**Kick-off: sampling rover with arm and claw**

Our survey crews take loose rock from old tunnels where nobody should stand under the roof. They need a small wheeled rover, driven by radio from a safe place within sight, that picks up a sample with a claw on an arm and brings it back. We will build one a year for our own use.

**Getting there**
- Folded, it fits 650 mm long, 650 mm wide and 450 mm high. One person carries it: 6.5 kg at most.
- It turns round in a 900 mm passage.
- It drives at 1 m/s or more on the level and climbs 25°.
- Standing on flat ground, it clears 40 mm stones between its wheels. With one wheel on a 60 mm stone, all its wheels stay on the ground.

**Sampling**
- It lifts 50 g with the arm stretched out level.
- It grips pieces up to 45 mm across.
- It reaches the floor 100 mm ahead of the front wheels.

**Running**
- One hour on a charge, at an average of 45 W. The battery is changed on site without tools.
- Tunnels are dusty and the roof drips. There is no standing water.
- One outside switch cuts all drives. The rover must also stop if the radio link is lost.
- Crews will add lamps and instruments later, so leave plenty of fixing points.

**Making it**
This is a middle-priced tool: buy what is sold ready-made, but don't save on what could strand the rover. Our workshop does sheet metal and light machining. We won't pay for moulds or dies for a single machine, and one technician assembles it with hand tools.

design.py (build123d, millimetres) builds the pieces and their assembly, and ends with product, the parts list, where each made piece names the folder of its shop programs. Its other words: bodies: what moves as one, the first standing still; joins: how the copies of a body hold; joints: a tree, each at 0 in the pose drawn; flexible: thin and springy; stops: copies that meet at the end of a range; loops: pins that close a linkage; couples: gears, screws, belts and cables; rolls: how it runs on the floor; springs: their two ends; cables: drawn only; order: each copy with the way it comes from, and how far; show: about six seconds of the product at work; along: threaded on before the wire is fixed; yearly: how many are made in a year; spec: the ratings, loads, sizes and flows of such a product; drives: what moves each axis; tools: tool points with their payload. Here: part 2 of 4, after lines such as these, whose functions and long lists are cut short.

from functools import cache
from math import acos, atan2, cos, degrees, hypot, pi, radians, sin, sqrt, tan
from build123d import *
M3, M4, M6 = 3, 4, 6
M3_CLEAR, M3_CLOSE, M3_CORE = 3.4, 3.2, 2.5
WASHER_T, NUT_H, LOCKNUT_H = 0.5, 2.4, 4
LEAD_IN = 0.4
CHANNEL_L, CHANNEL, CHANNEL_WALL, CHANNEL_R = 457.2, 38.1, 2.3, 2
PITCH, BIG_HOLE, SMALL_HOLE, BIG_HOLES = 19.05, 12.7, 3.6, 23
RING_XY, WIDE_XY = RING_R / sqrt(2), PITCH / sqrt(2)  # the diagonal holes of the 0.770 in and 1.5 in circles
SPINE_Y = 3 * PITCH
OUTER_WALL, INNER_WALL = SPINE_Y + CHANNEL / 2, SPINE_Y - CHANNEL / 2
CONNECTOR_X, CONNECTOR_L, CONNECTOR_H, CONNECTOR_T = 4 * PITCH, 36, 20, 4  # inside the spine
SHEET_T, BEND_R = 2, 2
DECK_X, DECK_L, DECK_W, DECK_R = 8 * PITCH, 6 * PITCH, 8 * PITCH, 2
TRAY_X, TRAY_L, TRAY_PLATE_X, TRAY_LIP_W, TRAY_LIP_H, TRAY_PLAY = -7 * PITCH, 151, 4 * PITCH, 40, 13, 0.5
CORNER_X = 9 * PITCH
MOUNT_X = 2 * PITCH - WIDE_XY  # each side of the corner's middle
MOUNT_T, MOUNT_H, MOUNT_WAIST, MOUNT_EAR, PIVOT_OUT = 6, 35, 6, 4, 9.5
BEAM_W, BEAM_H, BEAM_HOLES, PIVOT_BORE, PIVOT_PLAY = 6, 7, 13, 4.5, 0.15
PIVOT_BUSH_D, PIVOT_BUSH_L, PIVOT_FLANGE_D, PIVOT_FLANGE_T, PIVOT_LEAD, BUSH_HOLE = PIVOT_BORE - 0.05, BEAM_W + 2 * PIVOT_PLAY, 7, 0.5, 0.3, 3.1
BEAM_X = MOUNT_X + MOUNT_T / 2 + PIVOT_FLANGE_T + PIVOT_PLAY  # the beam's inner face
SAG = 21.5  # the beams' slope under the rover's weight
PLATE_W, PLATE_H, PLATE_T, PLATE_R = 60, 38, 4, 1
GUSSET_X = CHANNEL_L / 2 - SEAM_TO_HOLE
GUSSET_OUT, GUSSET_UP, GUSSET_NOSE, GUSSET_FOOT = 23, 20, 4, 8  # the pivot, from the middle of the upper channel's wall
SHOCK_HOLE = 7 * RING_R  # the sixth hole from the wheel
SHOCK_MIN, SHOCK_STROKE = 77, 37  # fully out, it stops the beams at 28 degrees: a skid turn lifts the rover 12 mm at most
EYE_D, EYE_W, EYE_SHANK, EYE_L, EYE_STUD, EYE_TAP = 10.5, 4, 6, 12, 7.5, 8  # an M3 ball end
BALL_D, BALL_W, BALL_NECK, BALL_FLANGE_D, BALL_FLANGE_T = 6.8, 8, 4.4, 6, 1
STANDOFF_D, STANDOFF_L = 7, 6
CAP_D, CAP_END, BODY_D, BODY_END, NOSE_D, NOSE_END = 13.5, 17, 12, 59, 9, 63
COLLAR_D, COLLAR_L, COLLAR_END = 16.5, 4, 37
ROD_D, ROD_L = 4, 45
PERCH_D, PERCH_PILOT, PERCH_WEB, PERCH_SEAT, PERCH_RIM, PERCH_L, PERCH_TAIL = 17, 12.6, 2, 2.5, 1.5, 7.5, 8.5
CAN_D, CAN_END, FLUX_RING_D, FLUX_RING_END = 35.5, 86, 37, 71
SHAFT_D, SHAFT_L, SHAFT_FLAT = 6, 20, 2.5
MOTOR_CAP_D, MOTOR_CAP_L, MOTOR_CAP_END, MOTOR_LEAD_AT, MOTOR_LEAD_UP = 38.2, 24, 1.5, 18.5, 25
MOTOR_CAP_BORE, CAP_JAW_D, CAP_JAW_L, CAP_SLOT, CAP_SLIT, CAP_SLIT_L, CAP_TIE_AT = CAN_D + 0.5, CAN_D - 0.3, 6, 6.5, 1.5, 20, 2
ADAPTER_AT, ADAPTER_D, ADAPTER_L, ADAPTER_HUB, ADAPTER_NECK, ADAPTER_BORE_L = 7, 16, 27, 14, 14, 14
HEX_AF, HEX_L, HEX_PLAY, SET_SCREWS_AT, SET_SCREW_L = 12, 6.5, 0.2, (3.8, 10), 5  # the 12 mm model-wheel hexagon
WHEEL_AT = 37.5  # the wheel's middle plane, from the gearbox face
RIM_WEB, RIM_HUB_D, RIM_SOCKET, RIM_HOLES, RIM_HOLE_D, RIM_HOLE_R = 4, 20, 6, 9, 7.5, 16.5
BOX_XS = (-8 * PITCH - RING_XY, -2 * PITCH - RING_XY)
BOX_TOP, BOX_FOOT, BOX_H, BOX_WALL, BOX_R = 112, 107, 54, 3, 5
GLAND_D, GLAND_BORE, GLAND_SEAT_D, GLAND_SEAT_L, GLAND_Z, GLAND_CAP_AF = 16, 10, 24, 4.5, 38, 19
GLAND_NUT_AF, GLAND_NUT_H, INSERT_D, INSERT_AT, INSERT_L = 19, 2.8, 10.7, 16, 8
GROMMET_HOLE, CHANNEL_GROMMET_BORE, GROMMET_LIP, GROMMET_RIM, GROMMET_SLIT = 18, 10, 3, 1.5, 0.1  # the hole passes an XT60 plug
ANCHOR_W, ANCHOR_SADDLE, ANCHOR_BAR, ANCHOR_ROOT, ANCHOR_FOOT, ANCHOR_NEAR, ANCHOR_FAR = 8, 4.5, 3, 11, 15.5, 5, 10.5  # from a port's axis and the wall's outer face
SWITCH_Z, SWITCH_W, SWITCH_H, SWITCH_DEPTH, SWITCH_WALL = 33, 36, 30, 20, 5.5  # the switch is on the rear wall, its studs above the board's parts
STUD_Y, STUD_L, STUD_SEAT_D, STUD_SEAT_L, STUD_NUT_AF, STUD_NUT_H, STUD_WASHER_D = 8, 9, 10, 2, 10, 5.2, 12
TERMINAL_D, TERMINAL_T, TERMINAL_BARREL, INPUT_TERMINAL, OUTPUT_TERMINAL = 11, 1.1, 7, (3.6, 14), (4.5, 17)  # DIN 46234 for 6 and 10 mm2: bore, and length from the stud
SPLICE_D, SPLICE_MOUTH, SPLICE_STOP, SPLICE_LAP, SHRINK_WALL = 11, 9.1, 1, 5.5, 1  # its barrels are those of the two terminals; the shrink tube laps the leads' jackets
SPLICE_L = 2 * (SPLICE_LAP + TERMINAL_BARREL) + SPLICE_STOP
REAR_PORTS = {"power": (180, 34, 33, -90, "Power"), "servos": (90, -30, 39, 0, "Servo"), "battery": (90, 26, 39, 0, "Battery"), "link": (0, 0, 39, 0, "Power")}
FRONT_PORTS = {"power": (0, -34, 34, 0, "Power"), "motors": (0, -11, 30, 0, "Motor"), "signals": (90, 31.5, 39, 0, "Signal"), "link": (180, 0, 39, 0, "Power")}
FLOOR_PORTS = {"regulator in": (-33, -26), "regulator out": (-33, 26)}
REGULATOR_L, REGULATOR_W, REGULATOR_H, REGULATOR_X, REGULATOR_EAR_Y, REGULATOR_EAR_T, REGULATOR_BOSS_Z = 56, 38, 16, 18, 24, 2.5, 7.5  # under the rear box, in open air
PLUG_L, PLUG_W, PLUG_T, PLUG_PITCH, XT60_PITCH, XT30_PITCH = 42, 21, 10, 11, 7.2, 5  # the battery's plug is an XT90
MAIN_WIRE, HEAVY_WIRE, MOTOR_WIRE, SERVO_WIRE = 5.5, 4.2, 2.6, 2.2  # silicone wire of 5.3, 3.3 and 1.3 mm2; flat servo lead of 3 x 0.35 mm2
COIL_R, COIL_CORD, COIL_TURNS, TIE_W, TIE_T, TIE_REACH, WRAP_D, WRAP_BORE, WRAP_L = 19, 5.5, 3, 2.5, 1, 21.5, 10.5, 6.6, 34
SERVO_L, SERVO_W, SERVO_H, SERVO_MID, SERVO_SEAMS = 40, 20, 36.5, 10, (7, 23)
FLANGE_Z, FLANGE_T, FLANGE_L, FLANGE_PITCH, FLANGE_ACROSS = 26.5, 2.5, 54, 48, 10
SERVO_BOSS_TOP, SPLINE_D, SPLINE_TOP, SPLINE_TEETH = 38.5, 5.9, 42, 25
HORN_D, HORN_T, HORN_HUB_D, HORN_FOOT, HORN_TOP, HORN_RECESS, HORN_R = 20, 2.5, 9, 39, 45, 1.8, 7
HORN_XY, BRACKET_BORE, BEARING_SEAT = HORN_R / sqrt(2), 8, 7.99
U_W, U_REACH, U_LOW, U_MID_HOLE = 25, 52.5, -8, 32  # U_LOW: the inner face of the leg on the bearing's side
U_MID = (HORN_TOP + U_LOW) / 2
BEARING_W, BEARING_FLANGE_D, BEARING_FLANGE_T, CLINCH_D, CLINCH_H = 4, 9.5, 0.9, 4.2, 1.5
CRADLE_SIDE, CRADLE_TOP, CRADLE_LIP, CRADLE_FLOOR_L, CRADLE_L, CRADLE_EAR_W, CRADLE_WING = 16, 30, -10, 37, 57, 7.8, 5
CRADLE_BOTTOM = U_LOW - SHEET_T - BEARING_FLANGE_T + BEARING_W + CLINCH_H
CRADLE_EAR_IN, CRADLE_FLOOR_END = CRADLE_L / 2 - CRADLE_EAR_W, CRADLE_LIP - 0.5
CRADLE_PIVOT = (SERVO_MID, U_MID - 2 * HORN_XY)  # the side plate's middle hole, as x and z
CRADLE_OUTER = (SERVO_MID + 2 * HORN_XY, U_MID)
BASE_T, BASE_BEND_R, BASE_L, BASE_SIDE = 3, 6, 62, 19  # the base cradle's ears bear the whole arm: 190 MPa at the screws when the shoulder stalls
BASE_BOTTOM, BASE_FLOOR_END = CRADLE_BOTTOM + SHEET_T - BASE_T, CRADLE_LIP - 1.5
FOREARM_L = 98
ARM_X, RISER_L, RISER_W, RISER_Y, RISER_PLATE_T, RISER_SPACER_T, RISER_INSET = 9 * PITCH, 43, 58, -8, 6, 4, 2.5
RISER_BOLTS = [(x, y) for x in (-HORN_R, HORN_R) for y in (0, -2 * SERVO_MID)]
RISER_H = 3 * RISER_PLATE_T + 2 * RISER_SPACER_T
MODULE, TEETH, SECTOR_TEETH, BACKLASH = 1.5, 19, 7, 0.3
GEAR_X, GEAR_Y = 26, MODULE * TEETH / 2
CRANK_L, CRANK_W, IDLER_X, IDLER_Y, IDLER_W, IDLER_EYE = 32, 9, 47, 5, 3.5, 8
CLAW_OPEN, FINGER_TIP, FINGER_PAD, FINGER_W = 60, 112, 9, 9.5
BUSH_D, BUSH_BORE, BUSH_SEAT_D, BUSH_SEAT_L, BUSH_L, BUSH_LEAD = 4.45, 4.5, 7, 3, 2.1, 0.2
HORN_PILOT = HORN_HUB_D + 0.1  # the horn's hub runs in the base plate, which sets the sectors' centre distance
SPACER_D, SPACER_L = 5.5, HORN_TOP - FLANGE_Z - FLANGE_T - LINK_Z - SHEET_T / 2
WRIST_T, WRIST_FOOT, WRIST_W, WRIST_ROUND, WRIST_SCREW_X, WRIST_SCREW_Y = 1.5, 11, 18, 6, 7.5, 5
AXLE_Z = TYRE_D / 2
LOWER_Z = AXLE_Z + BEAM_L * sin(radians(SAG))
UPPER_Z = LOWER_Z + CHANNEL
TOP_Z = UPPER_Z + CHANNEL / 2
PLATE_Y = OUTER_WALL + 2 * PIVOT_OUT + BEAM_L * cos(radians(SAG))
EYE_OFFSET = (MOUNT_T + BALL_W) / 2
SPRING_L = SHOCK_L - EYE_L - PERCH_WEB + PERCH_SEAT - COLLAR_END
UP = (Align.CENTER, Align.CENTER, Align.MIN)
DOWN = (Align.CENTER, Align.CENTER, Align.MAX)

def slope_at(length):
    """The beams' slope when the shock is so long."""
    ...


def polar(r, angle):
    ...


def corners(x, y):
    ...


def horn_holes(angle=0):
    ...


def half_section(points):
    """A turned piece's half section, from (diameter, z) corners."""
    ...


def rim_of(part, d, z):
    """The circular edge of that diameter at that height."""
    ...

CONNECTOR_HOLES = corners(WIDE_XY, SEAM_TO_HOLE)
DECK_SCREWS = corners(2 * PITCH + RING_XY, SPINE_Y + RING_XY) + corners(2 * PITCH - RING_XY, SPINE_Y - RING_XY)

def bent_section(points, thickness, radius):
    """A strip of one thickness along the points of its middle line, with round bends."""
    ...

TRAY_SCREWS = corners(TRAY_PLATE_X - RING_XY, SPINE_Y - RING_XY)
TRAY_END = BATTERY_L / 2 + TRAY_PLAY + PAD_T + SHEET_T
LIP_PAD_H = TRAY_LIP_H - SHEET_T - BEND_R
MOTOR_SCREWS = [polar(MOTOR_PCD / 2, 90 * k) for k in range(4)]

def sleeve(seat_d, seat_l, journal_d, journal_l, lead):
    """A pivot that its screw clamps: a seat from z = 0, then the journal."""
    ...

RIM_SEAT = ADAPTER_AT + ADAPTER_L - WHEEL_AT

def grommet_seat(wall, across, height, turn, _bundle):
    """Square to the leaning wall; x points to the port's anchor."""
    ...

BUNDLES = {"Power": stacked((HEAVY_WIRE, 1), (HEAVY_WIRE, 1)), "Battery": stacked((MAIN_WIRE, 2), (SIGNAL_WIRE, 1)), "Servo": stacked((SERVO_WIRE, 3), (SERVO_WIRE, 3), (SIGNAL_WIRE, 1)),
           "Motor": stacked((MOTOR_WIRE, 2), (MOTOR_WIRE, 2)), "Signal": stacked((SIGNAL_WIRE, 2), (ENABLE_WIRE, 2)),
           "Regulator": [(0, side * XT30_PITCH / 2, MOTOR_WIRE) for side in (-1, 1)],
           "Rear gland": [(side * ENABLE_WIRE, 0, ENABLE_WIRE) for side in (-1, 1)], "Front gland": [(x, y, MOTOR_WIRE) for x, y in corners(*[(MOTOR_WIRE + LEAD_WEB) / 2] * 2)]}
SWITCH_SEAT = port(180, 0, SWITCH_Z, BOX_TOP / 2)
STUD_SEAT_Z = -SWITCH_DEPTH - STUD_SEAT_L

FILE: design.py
@cache
def make_minus_splice():
    """A step-down butt splice under glue-lined shrink tube, along z: the battery's lead is crimped in the 6 mm2 barrel below, and three leads together in the 10 mm2 barrel above."""
    bore_in, bore_out, wall = INPUT_TERMINAL[0], OUTPUT_TERMINAL[0], TERMINAL_T + SHRINK_WALL
    stop, top = SPLICE_LAP + TERMINAL_BARREL, SPLICE_L - SPLICE_LAP
    section = half_section([(0, 0), (bore_in + 2 * wall, 0), (bore_in + 2 * wall, stop), (bore_out + 2 * wall, stop + SPLICE_STOP), (bore_out + 2 * wall, top - TERMINAL_BARREL / 2),
                            (SPLICE_D, top), (SPLICE_D, SPLICE_L), (0, SPLICE_L)])
    with BuildPart() as splice:
        revolve(section, Axis.Z)
        for end, mouth, bore in ((Plane.XY, MAIN_WIRE, bore_in), (-Plane.XY.offset(SPLICE_L), SPLICE_MOUTH, bore_out)):
            with Locations(end):
                Cylinder(mouth / 2, SPLICE_LAP, align=UP, mode=Mode.SUBTRACT)
                Cylinder(bore / 2, SPLICE_LAP + TERMINAL_BARREL, align=UP, mode=Mode.SUBTRACT)
    return splice.part


@cache
def make_gland():
    section = half_section([(GLAND_BORE, -8), (GLAND_D, -8), (GLAND_D, 0), (15.2, 0), (15.2, 5.5), (21.2, 5.5), (21.2, 19), (20.1, 20.1), (15.2, 25), (GLAND_BORE, 25)])
    with BuildPart() as gland:
        revolve(section, Axis.Z)
        with Locations((0, 0, 8)), PolarLocations(GLAND_CAP_AF / 2, 6):
            Box(GLAND_D, GLAND_D, GLAND_D, align=(Align.MIN, Align.CENTER, Align.MIN), mode=Mode.SUBTRACT)
        with BuildSketch():
            RegularPolygon(GLAND_NUT_AF / 2, 6, major_radius=False)
            Circle(GLAND_BORE / 2, mode=Mode.SUBTRACT)
        extrude(amount=3.5)
    return gland.part


@cache
def make_gland_insert(bundle):
    """Drawn free; the gland's cap squeezes it on to each lead."""
    holes = drills(BUNDLES[bundle])
    with BuildPart() as insert:
        Cylinder(INSERT_D / 2, INSERT_L, align=UP)
        extrude(holes, amount=INSERT_L, mode=Mode.SUBTRACT)
    return insert.part


@cache
def make_grommet(hole, bore, wall):
    """The wall's outer face is z = 0."""
    lip = hole + GROMMET_LIP
    section = half_section([(bore, GROMMET_RIM), (lip - 2, GROMMET_RIM), (lip, 0), (hole, 0), (hole, -wall), (lip, -wall), (lip - 2, -wall - GROMMET_RIM), (bore, -wall - GROMMET_RIM)])
    with BuildPart() as grommet:
        revolve(section, Axis.Z)
    return grommet.part


@cache
def make_box_grommet(bundle):
    """A closed grommet with a tight hole for each lead. It is slit from hole to hole, and goes round the leads once their plugs are through the wall."""
    closed, holes = make_grommet(GROMMET_HOLE, 0, BOX_WALL), drills(BUNDLES[bundle])
    cut = [Vector(x, y) for x, y, _ in BUNDLES[bundle]]
    cut.insert(0, cut[0] - Vector(0, GROMMET_HOLE))
    with BuildPart() as grommet:
        add(closed)
        with BuildSketch():
            add(holes)
            for start, end in zip(cut, cut[1:]):
                with Locations((start + end) / 2):
                    Rectangle((end - start).length, GROMMET_SLIT, rotation=degrees(atan2(end.Y - start.Y, end.X - start.X)))
        extrude(amount=2 * BOX_WALL, both=True, mode=Mode.SUBTRACT)
    return grommet.part


@cache
def make_anchor_tie(bundle):
    """Round the leads and through their anchor's slot."""
    leads, top = drills(BUNDLES[bundle]), min(x - d / 2 for x, _, d in BUNDLES[bundle])
    with BuildSketch() as held:
        add(leads)
        with Locations((ANCHOR_SADDLE, 0)):
            Rectangle(ANCHOR_BAR, ANCHOR_W, align=(Align.MIN, Align.CENTER))
        make_hull()
    with BuildPart() as tie:
        with BuildSketch():
            add(held.sketch)
            offset(amount=TIE_T)
            with Locations((top, 0)):
                Rectangle(3.5, 4.5, align=(Align.MAX, Align.CENTER))
            add(held.sketch, mode=Mode.SUBTRACT)
        extrude(amount=TIE_W / 2, both=True)
    return tie.part


@cache
def make_battery_plug():
    """A mated XT90 pair with its sheaths, along z."""
    with BuildPart() as plug:
        for inset, length in ((0, 30), (1, PLUG_L)):
            with BuildSketch() as outline:
                Rectangle(PLUG_W - 2 * inset, PLUG_T - 2 * inset)
                chamfer(outline.vertices().group_by(Axis.X)[-1], 2.5 - inset)
            extrude(amount=length / 2, both=True)
        with Locations((0, -PLUG_T / 2, 0), (0, PLUG_T / 2, 0)):
            Box(PLUG_W, 1, 1, mode=Mode.SUBTRACT)
    return plug.part


@cache
def make_cable_wrap():
    with BuildPart() as wrap:
        Cylinder(WRAP_D / 2, WRAP_L)
        Cylinder(WRAP_BORE / 2, WRAP_L, mode=Mode.SUBTRACT)
    return wrap.part


@cache
def make_cable_coil():
    with BuildPart() as coil:
        with Locations(*[(0, 0, (k - (COIL_TURNS - 1) / 2) * (COIL_CORD - 1)) for k in range(COIL_TURNS)]):
            Torus(COIL_R, COIL_CORD / 2)
    return coil.part


def tie_loop(long, high, head, tail=0):
    """A closed tie round a rectangle from the origin along x and z; its head sits on top, so far along."""
    with BuildPart() as tie:
        with BuildSketch(Plane.XZ):
            with Locations((long / 2 + TIE_T / 2, high / 2)):
                RectangleRounded(long + 2 * TIE_T, high + 2 * TIE_T, TIE_T + 0.3)
                RectangleRounded(long, high, 0.3, mode=Mode.SUBTRACT)
            with Locations((head, high + TIE_T + 1.5)):
                Rectangle(4.5, 3.5)
                if tail:
                    Rectangle(tail, TIE_T, rotation=-20, align=(Align.MIN, Align.CENTER))
        extrude(amount=TIE_W / 2, both=True)
    return tie.part


COIL_TIE_Y = PITCH - RING_XY
COIL_IN = sqrt((COIL_R - COIL_CORD / 2) ** 2 - (COIL_TIE_Y + TIE_W / 2) ** 2)
COIL_OUT = sqrt((COIL_R + COIL_CORD / 2) ** 2 - (COIL_TIE_Y - TIE_W / 2) ** 2)


@cache
def make_cable_tie():
    """Down through a hole of the deck at x = 0, and round the coil; z = 0 is the deck's underside."""
    long = TIE_REACH + COIL_TURNS * (COIL_CORD - 1) / 2
    return tie_loop(long, COIL_OUT - COIL_IN, long - 2, 16)


@cache
def make_deck_tie():
    """Through two holes of deck and channel, and round the six servo leads; z = 0 is the underside of the channel's web."""
    return tie_loop(PITCH / 2 - TIE_T, CHANNEL_WALL + SHEET_T + 2 * SERVO_WIRE, PITCH / 4)


@cache
def make_arm_tie():
    """Through the spare hole of a U-bracket's leg, round its edge and the leads that lie on it; z = 0 is the leg's inner face."""
    return tie_loop(U_W / 2 - TIE_T / 2 + 0.2, SHEET_T + SERVO_WIRE, U_W / 4)


# ================================================================ arm
def riser_layer(inset, thickness):
    """About the base servo's axis."""
    with BuildPart() as layer:
        with BuildSketch():
            with Locations((0, RISER_Y)):
                RectangleRounded(RISER_L - 2 * inset, RISER_W - 2 * inset, 1)
            with Locations(*RISER_BOLTS):
                Circle(M3_CLEAR / 2, mode=Mode.SUBTRACT)
        extrude(amount=thickness)
    return layer.part


@cache
def make_riser_plate():
    return riser_layer(0, RISER_PLATE_T)


@cache
def make_riser_spacer():
    return riser_layer(RISER_INSET, RISER_SPACER_T)


FLANGE_HOLES = [(SERVO_MID + x, y) for x, y in corners(FLANGE_PITCH / 2, FLANGE_ACROSS / 2)]
LEAD_EXIT = (SERVO_MID - SERVO_L / 2 - 3, 0, 4.5)


@cache
def make_servo(length, width):
    """A standard hobby servo's case: three shells, held by four screws from below."""
    with BuildPart() as servo:
        with BuildSketch():
            with Locations((SERVO_MID, 0)):
                RectangleRounded(length, width, 1.5)
        extrude(amount=SERVO_H)
        chamfer(servo.edges().group_by(Axis.Z)[-1], 1)
        with BuildSketch(*[Plane.XY.offset(z) for z in SERVO_SEAMS]):
            with Locations((SERVO_MID, 0)):
                Rectangle(length + 1, width + 1)
                RectangleRounded(length - 0.5, width - 0.5, 1.25, mode=Mode.SUBTRACT)
        extrude(amount=0.4, mode=Mode.SUBTRACT)
        with BuildSketch(Plane.XY.offset(FLANGE_Z)):
            with Locations((SERVO_MID, 0)):
                RectangleRounded(FLANGE_L, SERVO_W - 1, 2)
            with Locations(*FLANGE_HOLES):
                Circle(2.1, mode=Mode.SUBTRACT)
        extrude(amount=FLANGE_T)
        with BuildSketch(Plane.XZ.shift_origin((SERVO_MID, 0, FLANGE_Z + FLANGE_T))):
            Polygon((-FLANGE_L / 2 + 1, 0), (FLANGE_L / 2 - 1, 0), (SERVO_L / 2, 2), (-SERVO_L / 2, 2), align=None)
        extrude(amount=0.7, both=True)
        Cylinder(8.5, SERVO_H + 1, align=UP)
        Cylinder(6.5, SERVO_BOSS_TOP, align=UP)
        with Locations((17.5, 0, SERVO_H)):
            Box(13, SERVO_W - 3, 1.2, align=UP)
        with Locations(LEAD_EXIT):
            Box(3, 5, 4, align=(Align.MIN, Align.CENTER, Align.CENTER))
        with Locations(*[(SERVO_MID + x, y) for x, y in corners(SERVO_L / 2 - 3, SERVO_W / 2 - 3)]):
            Cylinder(2, 1.5, align=UP, mode=Mode.SUBTRACT)
            with Locations((0, 0, 0.3)):
                Cylinder(1.7, 1.2, align=UP)
            Box(2, 0.5, 1, align=UP, mode=Mode.SUBTRACT)
            Box(0.5, 2, 1, align=UP, mode=Mode.SUBTRACT)
        with Locations((0, 0, SERVO_BOSS_TOP)):
            Cylinder(SPLINE_D / 2 + 0.03, 8, align=DOWN, mode=Mode.SUBTRACT)
    return servo.part


SPLINE = [polar(SPLINE_D / 2 - 0.25 * (k % 2), 180 * k / SPLINE_TEETH) for k in range(2 * SPLINE_TEETH)]


@cache
def make_servo_output():
    with BuildPart() as output:
        with Locations((0, 0, HORN_FOOT)):
            Cylinder(SPLINE_D / 2, HORN_FOOT - SERVO_BOSS_TOP + 8, align=DOWN)
        with BuildSketch(Plane.XY.offset(HORN_FOOT)):
            Polygon(*SPLINE, align=None)
        extrude(amount=SPLINE_TOP - HORN_FOOT)
        with Locations((0, 0, SPLINE_TOP)):
            Cylinder(M3 / 2, 7, align=DOWN, mode=Mode.SUBTRACT)
    return output.part


@cache
def make_horn():
    """A 25-tooth disc horn, in its servo's coordinates."""
    with BuildPart() as horn:
        with Locations((0, 0, HORN_TOP)):
            Cylinder(HORN_D / 2, HORN_T, align=DOWN)
            Cylinder(HORN_HUB_D / 2, HORN_TOP - HORN_FOOT, align=DOWN)
            Cylinder(3.1, HORN_RECESS, align=DOWN, mode=Mode.SUBTRACT)
            Cylinder(M3_CLOSE / 2, HORN_TOP - HORN_FOOT, align=DOWN, mode=Mode.SUBTRACT)
            with Locations(*horn_holes()):
                Cylinder(M3 / 2, HORN_T, align=DOWN, mode=Mode.SUBTRACT)
        with BuildSketch(Plane.XY.offset(HORN_FOOT)):
            Polygon(*SPLINE, align=None)
        extrude(amount=SPLINE_TOP - HORN_FOOT, mode=Mode.SUBTRACT)
    return horn.part


def horn_face(x, y, angle=0):
    """The servo-bracket standard: 8 mm, and four holes on a 14 mm circle."""
    return [(x, y, BRACKET_BORE)] + [(x + u, y + v, M3_CLOSE) for u, v in horn_holes(angle)]


def unique(holes):
    return sorted({tuple(round(v, 3) + 0.0 for v in hole) for hole in holes})


def drills(holes):
    """The holes as discs, for a cut."""
    with BuildSketch() as discs:
        for x, y, d in holes:
            with Locations((x, y)):
                Circle(d / 2)
    return discs.sketch


CRADLE_SIDE_HOLES = unique(horn_face(*CRADLE_PIVOT, 45) + horn_face(*CRADLE_OUTER, 45) + horn_face(2 * SERVO_MID - CRADLE_OUTER[0], U_MID, 45)
                           + [(SERVO_MID + side * FLANGE_PITCH / 2, z, M3_CLOSE) for side in (-1, 1) for z in (9.5, 16.5)])
CRADLE_FLOOR_HOLES = [(x, y, M3_CLEAR if y else CLINCH_D) for x in (0, 2 * SERVO_MID) for y in (-HORN_R, 0, HORN_R)] + [(x, 0, M3_CLOSE) for x in (HORN_R, 2 * SERVO_MID - HORN_R)]
CRADLE_EAR_HOLES = [(x, y, M3_CLEAR) for x, y in FLANGE_HOLES]


@cache
def make_cradle():
    """In its servo's coordinates: a side plate on +y, a floor under the case, an ear under each flange."""
    wall, floor, shelf = CRADLE_SIDE - SHEET_T / 2, CRADLE_BOTTOM + SHEET_T / 2, FLANGE_Z - SHEET_T / 2
    root = FLANGE_Z - SHEET_T - BEND_R - 1
    foot = bent_section([(CRADLE_FLOOR_END, floor), (wall, floor), (wall, CRADLE_TOP)], SHEET_T, BEND_R)
    ear = bent_section([(wall, root), (wall, shelf), (CRADLE_LIP, shelf)], SHEET_T, BEND_R)
    side_holes, flat_holes, ear_holes = drills(CRADLE_SIDE_HOLES), drills(CRADLE_FLOOR_HOLES), drills(CRADLE_EAR_HOLES)
    with BuildPart() as cradle:
        extrude(Plane.YZ.offset(SERVO_MID) * foot, amount=CRADLE_FLOOR_L / 2, both=True)
        with Locations((SERVO_MID, wall, CRADLE_WING)):
            Box(CRADLE_L, SHEET_T, root - CRADLE_WING, align=UP)
        for side in (-1, 1):
            extrude(Plane.YZ.offset(SERVO_MID + side * (CRADLE_L - CRADLE_EAR_W) / 2) * ear, amount=CRADLE_EAR_W / 2, both=True)
        across, upright = cradle.edges().filter_by(Axis.Y), cradle.edges().filter_by(Axis.Z)
        fillet([*across.group_by(Axis.Z)[-1], *(e for e in upright if e.center().Y < CRADLE_LIP + 0.01)], 2)
        extrude(Plane.XZ.offset(-wall) * side_holes, amount=SHEET_T, both=True, mode=Mode.SUBTRACT)
        extrude(Plane.XY.offset(floor) * flat_holes, amount=SHEET_T, both=True, mode=Mode.SUBTRACT)
        extrude(Plane.XY.offset(shelf) * ear_holes, amount=SHEET_T, both=True, mode=Mode.SUBTRACT)
    return cradle.part


BASE_TONGUE, BASE_ROOT = 2 * (CRADLE_EAR_IN - BASE_T), FLANGE_Z - BASE_T - BASE_BEND_R - 1
BASE_SIDE_HOLES = [(x, U_MID, BRACKET_BORE) for x in (CRADLE_OUTER[0], 2 * SERVO_MID - CRADLE_OUTER[0])]
BASE_FLOOR_HOLES = [(-y, x, M3_CLEAR) for x, y in RISER_BOLTS]


@cache
def make_base_cradle():
    """A cradle in thicker sheet, with wider ears."""
    wall, floor, shelf, ear_w = BASE_SIDE - BASE_T / 2, BASE_BOTTOM + BASE_T / 2, FLANGE_Z - BASE_T / 2, BASE_L / 2 - CRADLE_EAR_IN
    foot = bent_section([(BASE_FLOOR_END, floor), (wall, floor), (wall, CRADLE_TOP)], BASE_T, BASE_BEND_R)
    ear = bent_section([(wall, BASE_ROOT), (wall, shelf), (CRADLE_LIP, shelf)], BASE_T, BASE_BEND_R)
    side_holes, flat_holes, ear_holes = drills(BASE_SIDE_HOLES), drills(BASE_FLOOR_HOLES), drills(CRADLE_EAR_HOLES)
    with BuildPart() as cradle:
        extrude(Plane.YZ.offset(SERVO_MID) * foot, amount=BASE_TONGUE / 2, both=True)
        with Locations((SERVO_MID, wall, CRADLE_WING)):
            Box(BASE_L, BASE_T, BASE_ROOT - CRADLE_WING, align=UP)
        for side in (-1, 1):
            extrude(Plane.YZ.offset(SERVO_MID + side * (BASE_L - ear_w) / 2) * ear, amount=ear_w / 2, both=True)
        across, upright = cradle.edges().filter_by(Axis.Y), cradle.edges().filter_by(Axis.Z)
        fillet([*across.group_by(Axis.Z)[-1], *(e for e in upright if e.center().Y < CRADLE_LIP + 0.01)], 2)
        extrude(Plane.XZ.offset(-wall) * side_holes, amount=BASE_T, both=True, mode=Mode.SUBTRACT)
        extrude(Plane.XY.offset(floor) * flat_holes, amount=BASE_T, both=True, mode=Mode.SUBTRACT)
        extrude(Plane.XY.offset(shelf) * ear_holes, amount=BASE_T, both=True, mode=Mode.SUBTRACT)
    return cradle.part


U_LEG_HOLES = [(0, 0, BEARING_SEAT), (U_MID_HOLE, 0, M3_CLOSE)] + [(x, y, M3_CLOSE) for x, y in horn_holes()]
U_BACK_HOLES = horn_face(0, U_MID) + [(0, U_MID + side * 17.5, M3_CLOSE) for side in (-1, 1)]


@cache
def make_u_bracket():
    """In its servo's coordinates: one leg on the horn, the other on the bearing, the back toward +x."""
    low, high, back = U_LOW - SHEET_T / 2, HORN_TOP + SHEET_T / 2, U_REACH - SHEET_T / 2
    section = bent_section([(0, low), (back, low), (back, high), (0, high)], SHEET_T, BEND_R)
    leg_holes, back_holes = drills(U_LEG_HOLES), drills(U_BACK_HOLES)
    with BuildPart() as bracket:
        extrude(Plane.XZ * section, amount=U_W / 2, both=True)
        with Locations((0, 0, low), (0, 0, high)):
            Cylinder(U_W / 2, SHEET_T)
        extrude(Plane.XY.offset(U_MID) * leg_holes, amount=U_REACH, both=True, mode=Mode.SUBTRACT)
        extrude(Plane.YZ.offset(back) * back_holes, amount=SHEET_T, both=True, mode=Mode.SUBTRACT)
        chamfer(rim_of(bracket, BEARING_SEAT, U_LOW - SHEET_T), LEAD_IN)
    return bracket.part


L_LONG, L_SHORT = FOREARM_L - U_REACH - CRADLE_OUTER[0], CRADLE_SIDE + SHEET_T


@cache
def make_l_bracket():
    """About its outer corner: the cradle's leg runs along -x, the U-bracket's along +y."""
    mid = SHEET_T / 2
    section = bent_section([(-L_LONG, mid), (-mid, mid), (-mid, L_SHORT)], SHEET_T, BEND_R)
    long_holes, short_holes = drills(horn_face(-L_LONG, 0, 45)), drills(horn_face(L_SHORT, 0))
    with BuildPart() as bracket:
        extrude(section, amount=U_W / 2, both=True)
        with Locations(Location((-L_LONG, mid, 0), (90, 0, 0)), Location((-mid, L_SHORT, 0), (0, 90, 0))):
            Cylinder(U_W / 2, SHEET_T)
        extrude(Plane.XZ * long_holes, amount=SHEET_T + 1, both=True, mode=Mode.SUBTRACT)
        extrude(Plane.YZ * short_holes, amount=SHEET_T + 1, both=True, mode=Mode.SUBTRACT)
    return bracket.part


@cache
def make_bearing_outer():
    """F693, with its flange on z = 0."""
    section = half_section([(5.4, 0), (BEARING_FLANGE_D, 0), (BEARING_FLANGE_D, BEARING_FLANGE_T), (BRACKET_BORE, BEARING_FLANGE_T), (BRACKET_BORE, BEARING_W), (6.8, BEARING_W),
                            (6.8, BEARING_W - 0.3), (5.4, BEARING_W - 0.3)])
    with BuildPart() as ring:
        revolve(section, Axis.Z)
        Cylinder(3.4, 0.3, align=UP, mode=Mode.SUBTRACT)
        Cylinder(2.35, BEARING_W, align=UP, mode=Mode.SUBTRACT)
        with Locations((0, 0, 0.3)):
            Cylinder(2.75, BEARING_W - 0.6, align=UP)
            Cylinder(2.33, BEARING_W - 0.6, align=UP, mode=Mode.SUBTRACT)
    return ring.part


@cache
def make_bearing_inner():
    with BuildPart() as ring:
        Cylinder(2.3, BEARING_W, align=UP)
        Cylinder(M3 / 2 + 0.01, BEARING_W, align=UP, mode=Mode.SUBTRACT)
    return ring.part


# ================================================================ claw
CLAW_SERVO_HOLES = [(GEAR_X + y, -GEAR_Y - x) for x, y in FLANGE_HOLES]
WRIST_SCREWS = [(WRIST_SCREW_X, -WRIST_SCREW_Y), (WRIST_SCREW_X, WRIST_SCREW_Y)]
BASE_PIVOTS = [(GEAR_X, GEAR_Y), (IDLER_X, IDLER_Y), (IDLER_X, -IDLER_Y)]


@cache
def make_claw_base():
    rear, front, nose, arm, end = WRIST_W / 2, IDLER_X + 4.5, IDLER_Y + 4.5, SERVO_W / 2 - 0.5, -GEAR_Y - SERVO_MID - FLANGE_PITCH / 2 - 4.5
    with BuildPart() as base:
        with BuildSketch(Plane.XY.offset(-SHEET_T / 2)) as outline:
            Polygon((0, -rear), (6, -rear), (GEAR_X - arm, -GEAR_Y - 4), (GEAR_X - arm, end), (GEAR_X + arm, end), (GEAR_X + arm, -GEAR_Y - 2), (IDLER_X - 3, -nose), (front, -nose),
                    (front, nose), (IDLER_X - 3, nose), (GEAR_X + 4, GEAR_Y + 6), (GEAR_X - 5, GEAR_Y + 6), (6, rear), (0, rear), align=None)
            fillet([v for v in outline.vertices() if v.X > 1], 2.5)
            with Locations((GEAR_X, -GEAR_Y)):
                Circle(HORN_PILOT / 2, mode=Mode.SUBTRACT)
            with Locations((GEAR_X, -GEAR_Y - 18)):
                RectangleRounded(10, 22, 2, mode=Mode.SUBTRACT)
            with Locations(*CLAW_SERVO_HOLES, *WRIST_SCREWS, *BASE_PIVOTS):
                Circle(M3_CLOSE / 2, mode=Mode.SUBTRACT)
            with Locations((14.5, 0)):
                Circle(2, mode=Mode.SUBTRACT)
            with Locations((39.5, 0)):
                Circle(3.75, mode=Mode.SUBTRACT)
        extrude(amount=SHEET_T)
    return base.part


@cache
def make_wrist_flange():
    """The horn's face is x = 0, the base plate's z = 0."""
    mid, centre = WRIST_T / 2, -SHEET_T / 2
    section = bent_section([(WRIST_FOOT, mid), (mid, mid), (mid, HORN_D / 2)], WRIST_T, WRIST_T)
    with BuildPart() as flange:
        extrude(Plane.XZ * section, amount=WRIST_W / 2, both=True)
        fillet(flange.edges().filter_by(Axis.X).group_by(Axis.Z)[-1], WRIST_ROUND)
        fillet(flange.edges().filter_by(Axis.Z).group_by(Axis.X)[-1], 2)
        with Locations(Location((0, 0, centre + HORN_R), (0, 90, 0))):
            Cylinder(M3_CLOSE / 2, WRIST_T, align=UP, mode=Mode.SUBTRACT)
        with Locations(*WRIST_SCREWS):
            Cylinder(M3_CLOSE / 2, WRIST_T, align=UP, mode=Mode.SUBTRACT)
    return flange.part


GEAR_TIP, GEAR_ROOT, GEAR_BASE = GEAR_Y + MODULE, GEAR_Y - 1.25 * MODULE, GEAR_Y * cos(radians(20))


def flank(r):
    """Half a tooth's thickness at a radius, in degrees; 20 degree involute."""
    involute = lambda a: tan(a) - a
    return degrees(pi / (2 * TEETH) - BACKLASH / (4 * GEAR_Y) + involute(radians(20)) - involute(acos(min(GEAR_BASE / r, 1))))


def tooth_angles(side):
    """The driven sector (side -1) has a tooth on the line of centres when the claw is shut, the other a gap."""
    return [-side * (90 + (k - (0.5 if side > 0 else 1)) * 360 / TEETH) for k in range(SECTOR_TEETH)]


def sector(side, bore):
    """A toothed sector with its crank along x."""
    radii = (GEAR_BASE, GEAR_Y + 0.1, GEAR_TIP)
    with BuildSketch() as tooth:
        with BuildLine():
            for way in (-1, 1):
                Line(polar(GEAR_ROOT - 1, way * flank(GEAR_BASE)), polar(GEAR_BASE, way * flank(GEAR_BASE)))
                ThreePointArc(*[polar(r, way * flank(r)) for r in radii])
            ThreePointArc(polar(GEAR_TIP, -flank(GEAR_TIP)), (GEAR_TIP, 0), polar(GEAR_TIP, flank(GEAR_TIP)))
            Line(polar(GEAR_ROOT - 1, -flank(GEAR_BASE)), polar(GEAR_ROOT - 1, flank(GEAR_BASE)))
        make_face()
    with BuildPart() as part:
        with BuildSketch() as outline:
            Circle(GEAR_ROOT)
            with Locations((CRANK_L / 2, 0)):
                SlotCenterToCenter(CRANK_L, CRANK_W)
            fillet([v for v in outline.vertices() if abs(hypot(v.X, v.Y) - GEAR_ROOT) < 0.01 and v.X > 0 and abs(v.Y) > 1], 3)
            add([Rot(0, 0, angle) * tooth.sketch for angle in tooth_angles(side)])
            fillet([v for v in outline.vertices() if abs(hypot(v.X, v.Y) - GEAR_ROOT) < 0.01 and any(abs((degrees(atan2(v.Y, v.X)) - a + 180) % 360 - 180) < 7 for a in tooth_angles(side))], 0.55)
            Circle(bore / 2, mode=Mode.SUBTRACT)
            with Locations((-HORN_R, 0), (HORN_R, 0)):
                Circle(M3_CLOSE / 2, mode=Mode.SUBTRACT)
            with Locations((CRANK_L, 0)):
                Circle(BUSH_BORE / 2, mode=Mode.SUBTRACT)
        extrude(amount=SHEET_T)
    return part.part


@cache
def make_driven_sector():
    return sector(-1, 7)


@cache
def make_mating_sector():
    return sector(1, BUSH_BORE)


@cache
def make_idler_link():
    with BuildPart() as link:
        with BuildSketch():
            with Locations((CRANK_L / 2, 0)):
                Rectangle(CRANK_L, IDLER_W)
            with Locations((0, 0), (CRANK_L, 0)):
                Circle(IDLER_EYE / 2)
                Circle(BUSH_BORE / 2, mode=Mode.SUBTRACT)
        extrude(amount=SHEET_T)
    return link.part


FINGER_IDLER = (IDLER_X - GEAR_X, IDLER_Y - GEAR_Y)
FINGER_END = FINGER_TIP - GEAR_X - CRANK_L
FINGER_SCREW = (FINGER_END - 4.5, FINGER_W / 2 - GEAR_Y)


@cache
def make_finger_plate():
    """From its crank pivot; the serrated pad lies on the claw's middle line when it is shut."""
    pad, back, bx = -GEAR_Y, FINGER_W - GEAR_Y, FINGER_IDLER[0]
    teeth = [(FINGER_END - FINGER_PAD + k * FINGER_PAD / 8, pad + 0.6 * (k % 2)) for k in range(9)]
    with BuildPart() as finger:
        with BuildSketch() as outline:
            Polygon((-2, -4), (bx - 2, pad + 1), (bx + 3, pad + 1), (bx + 6, pad + 4), (FINGER_END - FINGER_PAD - 3.5, pad + 4), *teeth, (FINGER_END, back), (bx + 4, back), (2, 4), align=None)
            fillet([v for v in outline.vertices() if abs(v.Y - back) < 0.01], 4)
            Circle(hypot(2, 4))
            with Locations((0, 0), FINGER_IDLER, FINGER_SCREW):
                Circle(M3_CLOSE / 2, mode=Mode.SUBTRACT)
        extrude(amount=SHEET_T)
    return finger.part


@cache
def make_claw_bush():
    return sleeve(BUSH_SEAT_D, BUSH_SEAT_L, BUSH_D, BUSH_L, BUSH_LEAD)


@cache
def make_servo_spacer():
    with BuildPart() as spacer:
        Cylinder(SPACER_D / 2, SPACER_L, align=UP)
        Cylinder(M3 / 2, SPACER_L, align=UP, mode=Mode.SUBTRACT)
    return spacer.part


# ================================================================ standard parts
@cache
def make_cap_screw(d, length):
    head, key = {3: (5.5, 2.5), 4: (7, 3)}[d]
    with BuildPart() as screw:
        Cylinder(head / 2, d, align=UP)
        chamfer(screw.edges().sort_by(Axis.Z)[-1], 0.25)
        Cylinder(d / 2, length, align=DOWN)
        with BuildSketch(Plane.XY.offset(d)):
            RegularPolygon(key / 2, 6, major_radius=False)
        extrude(amount=-0.55 * d, mode=Mode.SUBTRACT)
    return screw.part


@cache
def make_pan_screw(d, length):
    head, high = {2.9: (5.5, 2.4), 3: (5.6, 2.4), 3.5: (6.6, 2.9)}[d]
    section = half_section([(0, -length), (d, -length), (d, 0), (head, 0), (head, 0.45 * high), (0.85 * head, 0.8 * high), (0.57 * head, high), (0, high)])
    with BuildPart() as screw:
        revolve(section, Axis.Z)
        with Locations((0, 0, high)):
            Box(0.5 * head, 0.7, 0.55 * high, align=DOWN, mode=Mode.SUBTRACT)
            Box(0.7, 0.5 * head, 0.55 * high, align=DOWN, mode=Mode.SUBTRACT)
    return screw.part


@cache
def make_button_screw(length):
    section = half_section([(0, -length), (M3, -length), (M3, 0), (5.7, 0), (5.7, 0.3), (4.4, 1.2), (2.9, 1.65), (0, 1.65)])
    with BuildPart() as screw:
        revolve(section, Axis.Z)
        with BuildSketch(Plane.XY.offset(1.65)):
            RegularPolygon(1, 6, major_radius=False)
        extrude(amount=-1, mode=Mode.SUBTRACT)
    return screw.part

@cache
def make_set_screw():
    with BuildPart() as screw:
        Cylinder(M4 / 2, SET_SCREW_L, align=DOWN)
        chamfer(screw.edges().sort_by(Axis.Z)[0], 0.45)
        with BuildSketch():
            RegularPolygon(1, 6, major_radius=False)
        extrude(amount=-2, mode=Mode.SUBTRACT)
    return screw.part


@cache
def make_nut(d, flats, high, collar=0):
    with BuildPart() as nut:
        with BuildSketch():
            RegularPolygon(flats / 2, 6, major_radius=False)
        extrude(amount=high)
        if collar:
            with Locations((0, 0, high)):
                Cone(flats / 2 - 0.15, flats / 2 - 0.55, collar, align=UP)
        Cylinder(d / 2, high + collar, align=UP, mode=Mode.SUBTRACT)
    return nut.part


@cache
def make_clinch_nut():
    with BuildPart() as nut:
        Cylinder(3.15, CLINCH_H, align=UP)
        Cylinder(CLINCH_D / 2, 0.9, align=DOWN)
        Cylinder(M3 / 2, 4, mode=Mode.SUBTRACT)
    return nut.part


@cache
def make_washer(bore, outside, thickness):
    with BuildPart() as washer:
        Cylinder(outside / 2, thickness, align=UP)
        Cylinder(bore / 2, thickness, align=UP, mode=Mode.SUBTRACT)
    return washer.part


# ================================================================ where the copies lie, and the order in which they go in
X, Y, Z = Vector(1, 0, 0), Vector(0, 1, 0), Vector(0, 0, 1)
places, bodies, joins, joints, loops, stops, springs, drives, wheels, cables, order = {}, {"frame": []}, [], [], [], [], [], [], [], [], []


def at(point, z=Z, x=None):
    return Location(Plane(point, x_dir=x, z_dir=z))


def spot(frame, *point):
    return [round(v, 4) for v in (frame * Pos(*point)).position]


def way(frame, *vector):
    return [round(v, 6) + 0.0 for v in (frame * Pos(*vector)).position - frame.position]


def note(piece, place, body):
    places.setdefault(piece, []).append(place)
    bodies.setdefault(body, []).append(name := f"{piece}-{len(places[piece])}")
    return name


def step(steps, names, frame, *moves):
    """One step of the assembly; the moves lead from the place outward, in the frame's coordinates."""
    path = [way(frame, *move) for move in moves]
    steps.append({"put": list(names), "path": path})


def put(steps, piece, place, body, *moves):
    name = note(piece, place, body)
    step(steps, [name], place, *(moves or [(0, 0, 30)]))
    return name


def put_all(steps, piece, spots, body, *moves):
    """Copies that don't touch each other; those that come the same way share a step."""
    for k, place in enumerate(spots):
        put(steps, piece, place, body, *moves)
        if k and steps[-1]["path"] == steps[-2]["path"]:
            steps[-2]["put"] += steps[-1]["put"]
            steps.pop()


def put_group(steps, name, inner_steps, frame, *moves):
    steps.append({"group": name, "steps": inner_steps})
    step(steps, ["@" + name], frame, *moves)


def bolt(steps, screw, spots, grip, body, nut="Nut M3", lift=(0, 0, 12), nut_path=((0, 0, 8),)):
    """Screws through a stack, and their nuts on its far side."""
    put_all(steps, screw, spots, body, lift)
    put_all(steps, nut, [place * Pos(0, 0, -grip) * Rot(180, 0, 0) for place in spots], body, *nut_path)


def tie_on(piece, place, body, *held):
    name = note(piece, place, body)
    order.append({"put": [name], "in_place": "tied"})
    joins.extend([name, other, "tie"] for other in held)


def hinge(name, on, moves, frame, axis=(0, 0, 1), **words):
    joints.append({"name": name, "type": "hinge", "on": on, "moves": moves, "at": spot(frame, 0, 0, 0), "axis": way(frame, *axis), **words})


def pin(first, second, frame, axis=(0, 0, 1)):
    loops.append({"between": [first, second], "at": spot(frame, 0, 0, 0), "axis": way(frame, *axis)})


# ---------------------------------------------------------------- corners; in a corner's frame y points outboard
def build_shock(name, top, foot):
    """top, foot: where its two balls lie, with z along their screws. The damper comes filled and sealed."""
    steps, tube, rod, link, run = [], f"{name} shock", f"{name} shock rod", f"{name} spring link", foot.position - top.position
    length, across = run.length, Vector(*way(top, 0, 0, 1))
    frame = at(top.position, run, run.cross(across).cross(run))
    along = lambda z: frame * Pos(0, 0, z)
    perch_at = length - EYE_L - PERCH_WEB
    body, piston = note("Shock body", frame, tube), note("Shock rod", along(perch_at - ROD_L), rod)
    step(steps, [body, piston], frame, (0, 0, 30))
    step(steps, [note("Shock eye", frame, tube), note("Shock ball", top, "frame")], frame, (0, 0, -15))  # the ball ends take a drop of thread lock
    spring = put(steps, "Shock spring", along(COLLAR_END), tube, (0, 0, 75))
    perch = put(steps, "Spring perch", along(perch_at), rod, (0, 0, 15))
    step(steps, [note("Shock eye", along(length) * Rot(180, 0, 0), rod), note("Shock ball", foot, link)], frame, (0, 0, 15))
    joints.append({"name": f"{name} shock eye", "type": "ball", "on": "frame", "moves": tube, "at": spot(frame, 0, 0, 0), "axis": way(frame, 0, 0, 1)})
    joints.append({"name": f"{name} shock stroke", "type": "slide", "on": tube, "moves": rod, "at": spot(frame, 0, 0, BODY_END), "axis": way(frame, 0, 0, 1)})
    loops.append({"between": [rod, link], "type": "ball", "at": spot(foot, 0, 0, 0), "axis": way(foot, 0, 0, 1)})
    springs.append({"copy": spring, "from": [tube, spot(frame, 0, 0, COLLAR_END)], "to": [rod, spot(frame, 0, 0, COLLAR_END + SPRING_L)]})
    droop, bump = [round(SAG - slope_at(sqrt(end**2 - run.dot(across) ** 2)), 2) for end in (SHOCK_MIN + SHOCK_STROKE, SHOCK_MIN)]
    next(joint for joint in joints if joint["name"] == f"{name} suspension")["range"] = [droop, bump]
    stops.append({"joint": f"{name} suspension", "at": bump, "between": [perch, body]})
    stops.append({"joint": f"{name} suspension", "at": droop, "between": [piston, body]})
    return steps


DOWN_BEAM = Vector(0, *polar(1, -SAG))
MOTOR_LEADS = {}


def build_corner(name, frame, end, front, lower_steps, upper_steps, last_steps):
    """end: the way along the corner's x to the nearer end of the spine."""
    steps, carrier, wheel = [], f"{name} carrier", f"{name} wheel"
    plate = frame * at((0, PLATE_Y, AXLE_Z), Y, X)
    put(steps, "Motor plate", plate, carrier)
    for s in (end, -end):  # each side frame is finished by itself, where a straight driver reaches both ends of its four pivot screws
        side_steps, inner_steps = [], []
        inner = [frame * at((s * (MOUNT_X + MOUNT_T / 2), OUTER_WALL + PIVOT_OUT, LOWER_Z + h), s * X, Y) for h in (-WIDE_XY, WIDE_XY)]
        outer = [frame * at((s * (MOUNT_X + MOUNT_T / 2), PLATE_Y - PIVOT_OUT, AXLE_Z + h), s * X, Y) for h in (-WIDE_XY, WIDE_XY)]
        links = [f"{name} spring link", f"{name} outer upper link"] if s == end else [f"{name} inner lower link", f"{name} inner upper link"]
        for unit, faces, back, body in ((side_steps, outer, at((s * MOUNT_X - MOUNT_T / 2, PLATE_Y, AXLE_Z), X, -Y), carrier),
                                        (inner_steps, inner, at((s * MOUNT_X - MOUNT_T / 2, OUTER_WALL, LOWER_Z), X, Y), "frame")):
            put(unit, "Pivot mount", frame * back, body)
            put_all(unit, "Cap screw M3x20", [face * Pos(0, 0, -MOUNT_T) * Rot(180, 0, 0) for face in faces], body)
            put_all(unit, "Pivot bush", faces, body)  # greased; the locknut clamps it to the mount, and the beam swings on it
        for link, h in zip(links, (-WIDE_XY, WIDE_XY)):
            put(side_steps, "Beam", frame * at((s * BEAM_X, OUTER_WALL + PIVOT_OUT, LOWER_Z + h), s * X, DOWN_BEAM), link)
        label = f"{name} {'outer' if s == end else 'inner'}"
        put_group(side_steps, f"{label} spine mount", inner_steps, inner[0], (0, 0, -20))
        beyond = PIVOT_FLANGE_T + PIVOT_BUSH_L
        for faces, body in ((outer, carrier), (inner, "frame")):
            put_all(side_steps, "Washer M3", [face * Pos(0, 0, beyond) for face in faces], body)
            put_all(side_steps, "Locknut M3", [face * Pos(0, 0, beyond + WASHER_T) for face in faces], body)
        put_group(steps, f"{label} side frame", side_steps, frame, (0, -20, 0))
        put_all(steps, "Cap screw M3x8 with thread lock", [plate * Pos(s * MOUNT_X, h, PLATE_T) for h in (-WIDE_XY, WIDE_XY)], carrier)
        for link, root, tip in zip(links, inner, outer):
            root, tip, axis = root * Pos(0, 0, beyond / 2), tip * Pos(0, 0, beyond / 2), (0, 0, s)
            if link.endswith("spring link"):
                hinge(f"{name} suspension", "frame", link, root, axis, lifted=True)  # the ground moves it
                hinge(f"{name} knuckle", link, carrier, tip, axis)
            else:
                hinge(f"{link} pivot", "frame", link, root, axis)
                pin(link, carrier, tip)
    motor = frame * at((0, PLATE_Y, AXLE_Z), Y, -Z)
    case, shaft = note("Gearmotor", motor, carrier), note("Gearmotor shaft", motor, wheel)
    step(steps, [case, shaft], motor, (0, 0, -30), (60, 0, 0))
    put_all(steps, "Pan screw M3x8 with thread lock", [motor * Pos(x, y, PLATE_T) for x, y in MOTOR_SCREWS], carrier)
    cap = frame * at((0, PLATE_Y - FLUX_RING_END, AXLE_Z), -Y, end * X + Z * tan(radians(MOTOR_LEAD_UP)))
    shell, band = put(steps, "Motor cap", cap, carrier, (0, 0, 40)), note("Cap tie", cap * Pos(0, 0, CAP_TIE_AT + TIE_W / 2) * Rot(90 - 90 * end, 0, 0), carrier)
    steps.append({"put": [band], "in_place": "tied"})
    joins.extend([[shell, case, "clamp"], [band, shell, "tie"]])
    adapter = motor * Pos(0, 0, ADAPTER_AT)
    put(steps, "Wheel adapter", adapter, wheel)
    put_all(steps, "Set screw M4x5 with thread lock", [adapter * at((SHAFT_FLAT + SET_SCREW_L, 0, z), X) for z in SET_SCREWS_AT], wheel)
    put_group(lower_steps, f"{name} corner", steps, frame, (0, 40, 0))
    backs = lambda xs, z: [frame * at((x, OUTER_WALL - CHANNEL_WALL, z + h), -Y, X) for x in xs for h in (-WIDE_XY, WIDE_XY)]
    put_all(lower_steps, "Cap screw M3x6 with thread lock", backs((-MOUNT_X, MOUNT_X), LOWER_Z), "frame", (0, 0, 12), (0, 50, 0))

    gusset_x, lean = end * (GUSSET_X - CORNER_X), end if front else -end
    put(upper_steps, "Shock mount", frame * at((gusset_x - MOUNT_T / 2, OUTER_WALL, UPPER_Z), X, Y), "frame", (20, 0, 0))
    put_all(upper_steps, "Cap screw M3x6 with thread lock", backs([gusset_x], UPPER_Z), "frame", (0, 0, 12), (end * 20, 0, 0))
    top = frame * at((gusset_x + lean * EYE_OFFSET, OUTER_WALL + GUSSET_OUT, UPPER_Z + GUSSET_UP), lean * X, Y)
    beam_face, link = frame * at(Vector(end * (BEAM_X + BEAM_W), OUTER_WALL + PIVOT_OUT, LOWER_Z - WIDE_XY) + DOWN_BEAM * SHOCK_HOLE, end * X, Y), f"{name} spring link"
    foot = beam_face * Pos(0, 0, STANDOFF_L + BALL_W / 2)
    put_group(last_steps, f"{name} shock unit", build_shock(name, top, foot), frame, (0, 20, 0), (0, 0, 120))
    put(last_steps, "Washer M3", top * Pos(0, 0, BALL_W / 2), "frame", (0, 0, 10))
    put(last_steps, "Cap screw M3x12 with thread lock", top * Pos(0, 0, BALL_W / 2 + WASHER_T), "frame", (0, 0, 15))
    put(last_steps, "Shock standoff", beam_face, link, way(beam_face.inverse(), 0, 0, -20))
    put(last_steps, "Washer M3", foot * Pos(0, 0, BALL_W / 2), link)
    put(last_steps, "Locknut M3", beam_face * Pos(0, 0, -BEAM_W) * Rot(180, 0, 0), link, (0, 0, 4), way(beam_face.inverse(), 0, 0, 100))
    put(last_steps, "Cap screw M3x25", foot * Pos(0, 0, BALL_W / 2 + WASHER_T), link, (0, 0, 50))

    hub, wheel_steps = motor * Pos(0, 0, WHEEL_AT), []
    rim = put(wheel_steps, "Rim", hub, wheel)
    put(wheel_steps, "Tyre foam", hub, wheel, (0, 0, 60))  # foam and tyre are stretched over the rim's flange
    tyre = note("Tyre", hub, wheel)
    wheel_steps.append({"put": [tyre], "in_place": "opened"})
    joins.append([tyre, rim, "glue"])
    put_group(last_steps, f"{name} wheel unit", wheel_steps, hub, (0, 0, 60))
    put(last_steps, "Washer M4", hub * Pos(0, 0, RIM_SEAT + RIM_WEB), wheel, (0, 0, 40))
    put(last_steps, "Cap screw M4x12 with thread lock", hub * Pos(0, 0, RIM_SEAT + RIM_WEB + 0.8), wheel, (0, 0, 50))
    joints.append({"name": wheel, "type": "hinge", "on": carrier, "moves": wheel, "at": spot(motor, 0, 0, 0), "axis": [0, 1, 0]})
    drives.append({"joint": wheel, "by": [case, shaft], "rated": 0.7, "peak": 2.9, "speed": 313 * 6})  # sold with its stall torque only; a quarter is taken as lasting
    wheels.append([wheel, tyre])
    MOTOR_LEADS[name] = (frame, end, carrier, cap)


# ---------------------------------------------------------------- spines; each is closed by itself, where a straight driver reaches both its walls
WORLD = Location()
FLOOR_Z, SEAM_Z = LOWER_Z - CHANNEL / 2, LOWER_Z + CHANNEL / 2
TRAY = Pos(TRAY_X, 0, FLOOR_Z - SHEET_T)
LEAD_HOLES = {"right": Pos(2 * PITCH, -SPINE_Y, TOP_Z), "left": at((3 * PITCH, INNER_WALL, UPPER_Z), -Y, X)}  # where the motors' leads enter the spines
last_steps, upper_channel = [], {}
tray = put(order, "Battery tray", TRAY, "frame")
joins.append([put(order, "Battery pad", TRAY * Pos(0, 0, SHEET_T), "frame"), tray, "glue"])  # by double-sided tape
for end in (-1, 1):
    joins.append([put(order, "Lip pad", TRAY * at((end * (TRAY_END - SHEET_T), 0, TRAY_LIP_H - LIP_PAD_H / 2), -end * X, Y), "frame"), tray, "glue"])
for side, side_name in ((-1, "right"), (1, "left")):
    spine_steps, upper_steps, seam_screws = [], [], []
    lower = put(spine_steps, "Channel", Pos(0, side * SPINE_Y, LOWER_Z), "frame")
    upper = upper_channel[side_name] = put(upper_steps, "Channel", Location((0, side * SPINE_Y, UPPER_Z), (180, 0, 0)), "frame")
    joins.append([put(upper_steps, "Channel grommet", LEAD_HOLES[side_name], "frame", (0, 0, 10)), upper, "snap"])
    for x in (TRAY_X - TRAY_PLATE_X, TRAY_X + TRAY_PLATE_X):
        joins.append([put(spine_steps, "Nut plate", Pos(x, side * SPINE_Y, FLOOR_Z + CHANNEL_WALL), "frame", (0, 0, 40)), lower, "glue"])
    for x in (*[x + RING_XY for x in BOX_XS], DECK_X - 2 * PITCH, DECK_X + 2 * PITCH):
        joins.append([put(upper_steps, "Nut plate", Location((x, side * SPINE_Y, TOP_Z - CHANNEL_WALL), (180, 0, 0)), "frame", (0, 0, 40)), upper, "glue"])
    for x, end_name in ((CORNER_X, "front"), (-CORNER_X, "rear")):
        joins.append([put(spine_steps, "Channel grommet", at((x, side * OUTER_WALL, LOWER_Z), side * Y, X), "frame", (0, 0, 10)), lower, "snap"])
        build_corner(f"{end_name} {side_name}", Location((x, 0, 0), (0, 0, 90 - 90 * side)), side if x > 0 else -side, x > 0, spine_steps, upper_steps, last_steps)
    for out in (-1, 1):
        for x in (-CONNECTOR_X, CONNECTOR_X):
            wall = at((x, side * SPINE_Y + out * CHANNEL / 2, SEAM_Z), out * Y, -out * X)  # y is up
            put(spine_steps, "Connector", wall * Pos(0, 0, -CHANNEL_WALL - CONNECTOR_T), "frame", (0, 30, 0))
            put_all(spine_steps, "Button screw M3x6 with thread lock", [wall * Pos(u, v) for u, v in CONNECTOR_HOLES if v < 0], "frame", (0, 0, 12))
            seam_screws += [wall * Pos(u, v) for u, v in CONNECTOR_HOLES if v > 0]
    put_group(spine_steps, f"{side_name} upper channel", upper_steps, WORLD, (0, 0, 40))
    put_all(spine_steps, "Button screw M3x6 with thread lock", seam_screws, "frame", (0, 0, 12))
    put_group(order, f"{side_name} spine", spine_steps, WORLD, (0, 0, 30))
    put_all(order, "Button screw M3x8 with thread lock", [TRAY * Pos(x, y) * Rot(180, 0, 0) for x, y in TRAY_SCREWS if y * side > 0], "frame", (0, 0, 12))

# ---------------------------------------------------------------- deck and boxes; they come off from above
deck_steps, height = [], TOP_Z + SHEET_T
deck = put(deck_steps, "Deck", Pos(DECK_X, 0, TOP_Z), "frame")
for layer in range(5):
    put(deck_steps, "Riser spacer" if layer % 2 else "Riser plate", Pos(ARM_X, 0, height), "frame")
    height += RISER_SPACER_T if layer % 2 else RISER_PLATE_T
BASE = at((ARM_X, 0, height - BASE_BOTTOM), Z, -Y)
FLIP = Location((2 * SERVO_MID, 0, 0), (0, 0, 180))  # a cradle with its side plate on the servo's -y
put(deck_steps, "Base cradle", BASE * FLIP, "frame")  # its two ears bear the whole arm's moment, so under its paint it is steel
bolt(deck_steps, "Pan screw M3x35 with thread lock", [Pos(ARM_X + x, y, height + BASE_T) for x, y in RISER_BOLTS], BASE_T + RISER_H + SHEET_T, "frame", lift=(0, 0, 70))
put_group(order, "deck unit", deck_steps, WORLD, (0, 0, 40))
put_all(order, "Button screw M3x8 with thread lock", [Pos(DECK_X + x, y, TOP_Z + SHEET_T) for x, y in DECK_SCREWS], "frame", (0, 0, 12))

REAR_BOX, FRONT_BOX = [Pos(x, 0, TOP_Z) for x in BOX_XS]
REGULATOR, SWITCH = REAR_BOX * Pos(REGULATOR_X, 0) * Rot(180, 0, 0), REAR_BOX * SWITCH_SEAT * Pos(0, 0, -SWITCH_WALL)
FLOOR_PORT = {name: REAR_BOX * Pos(*where) * Rot(180, 0, 0) for name, where in FLOOR_PORTS.items()}
REAR_PORT, FRONT_PORT = [{name: (frame * grommet_seat(*where), where[-1]) for name, where in ports.items()} for frame, ports in ((REAR_BOX, REAR_PORTS), (FRONT_BOX, FRONT_PORTS))]
TERMINALS = {name: SWITCH * at((0, side * STUD_Y, STUD_SEAT_Z), -Z, side * Y) for name, side in (("Input terminal", -1), ("Output terminal", 1))}
anchors = []
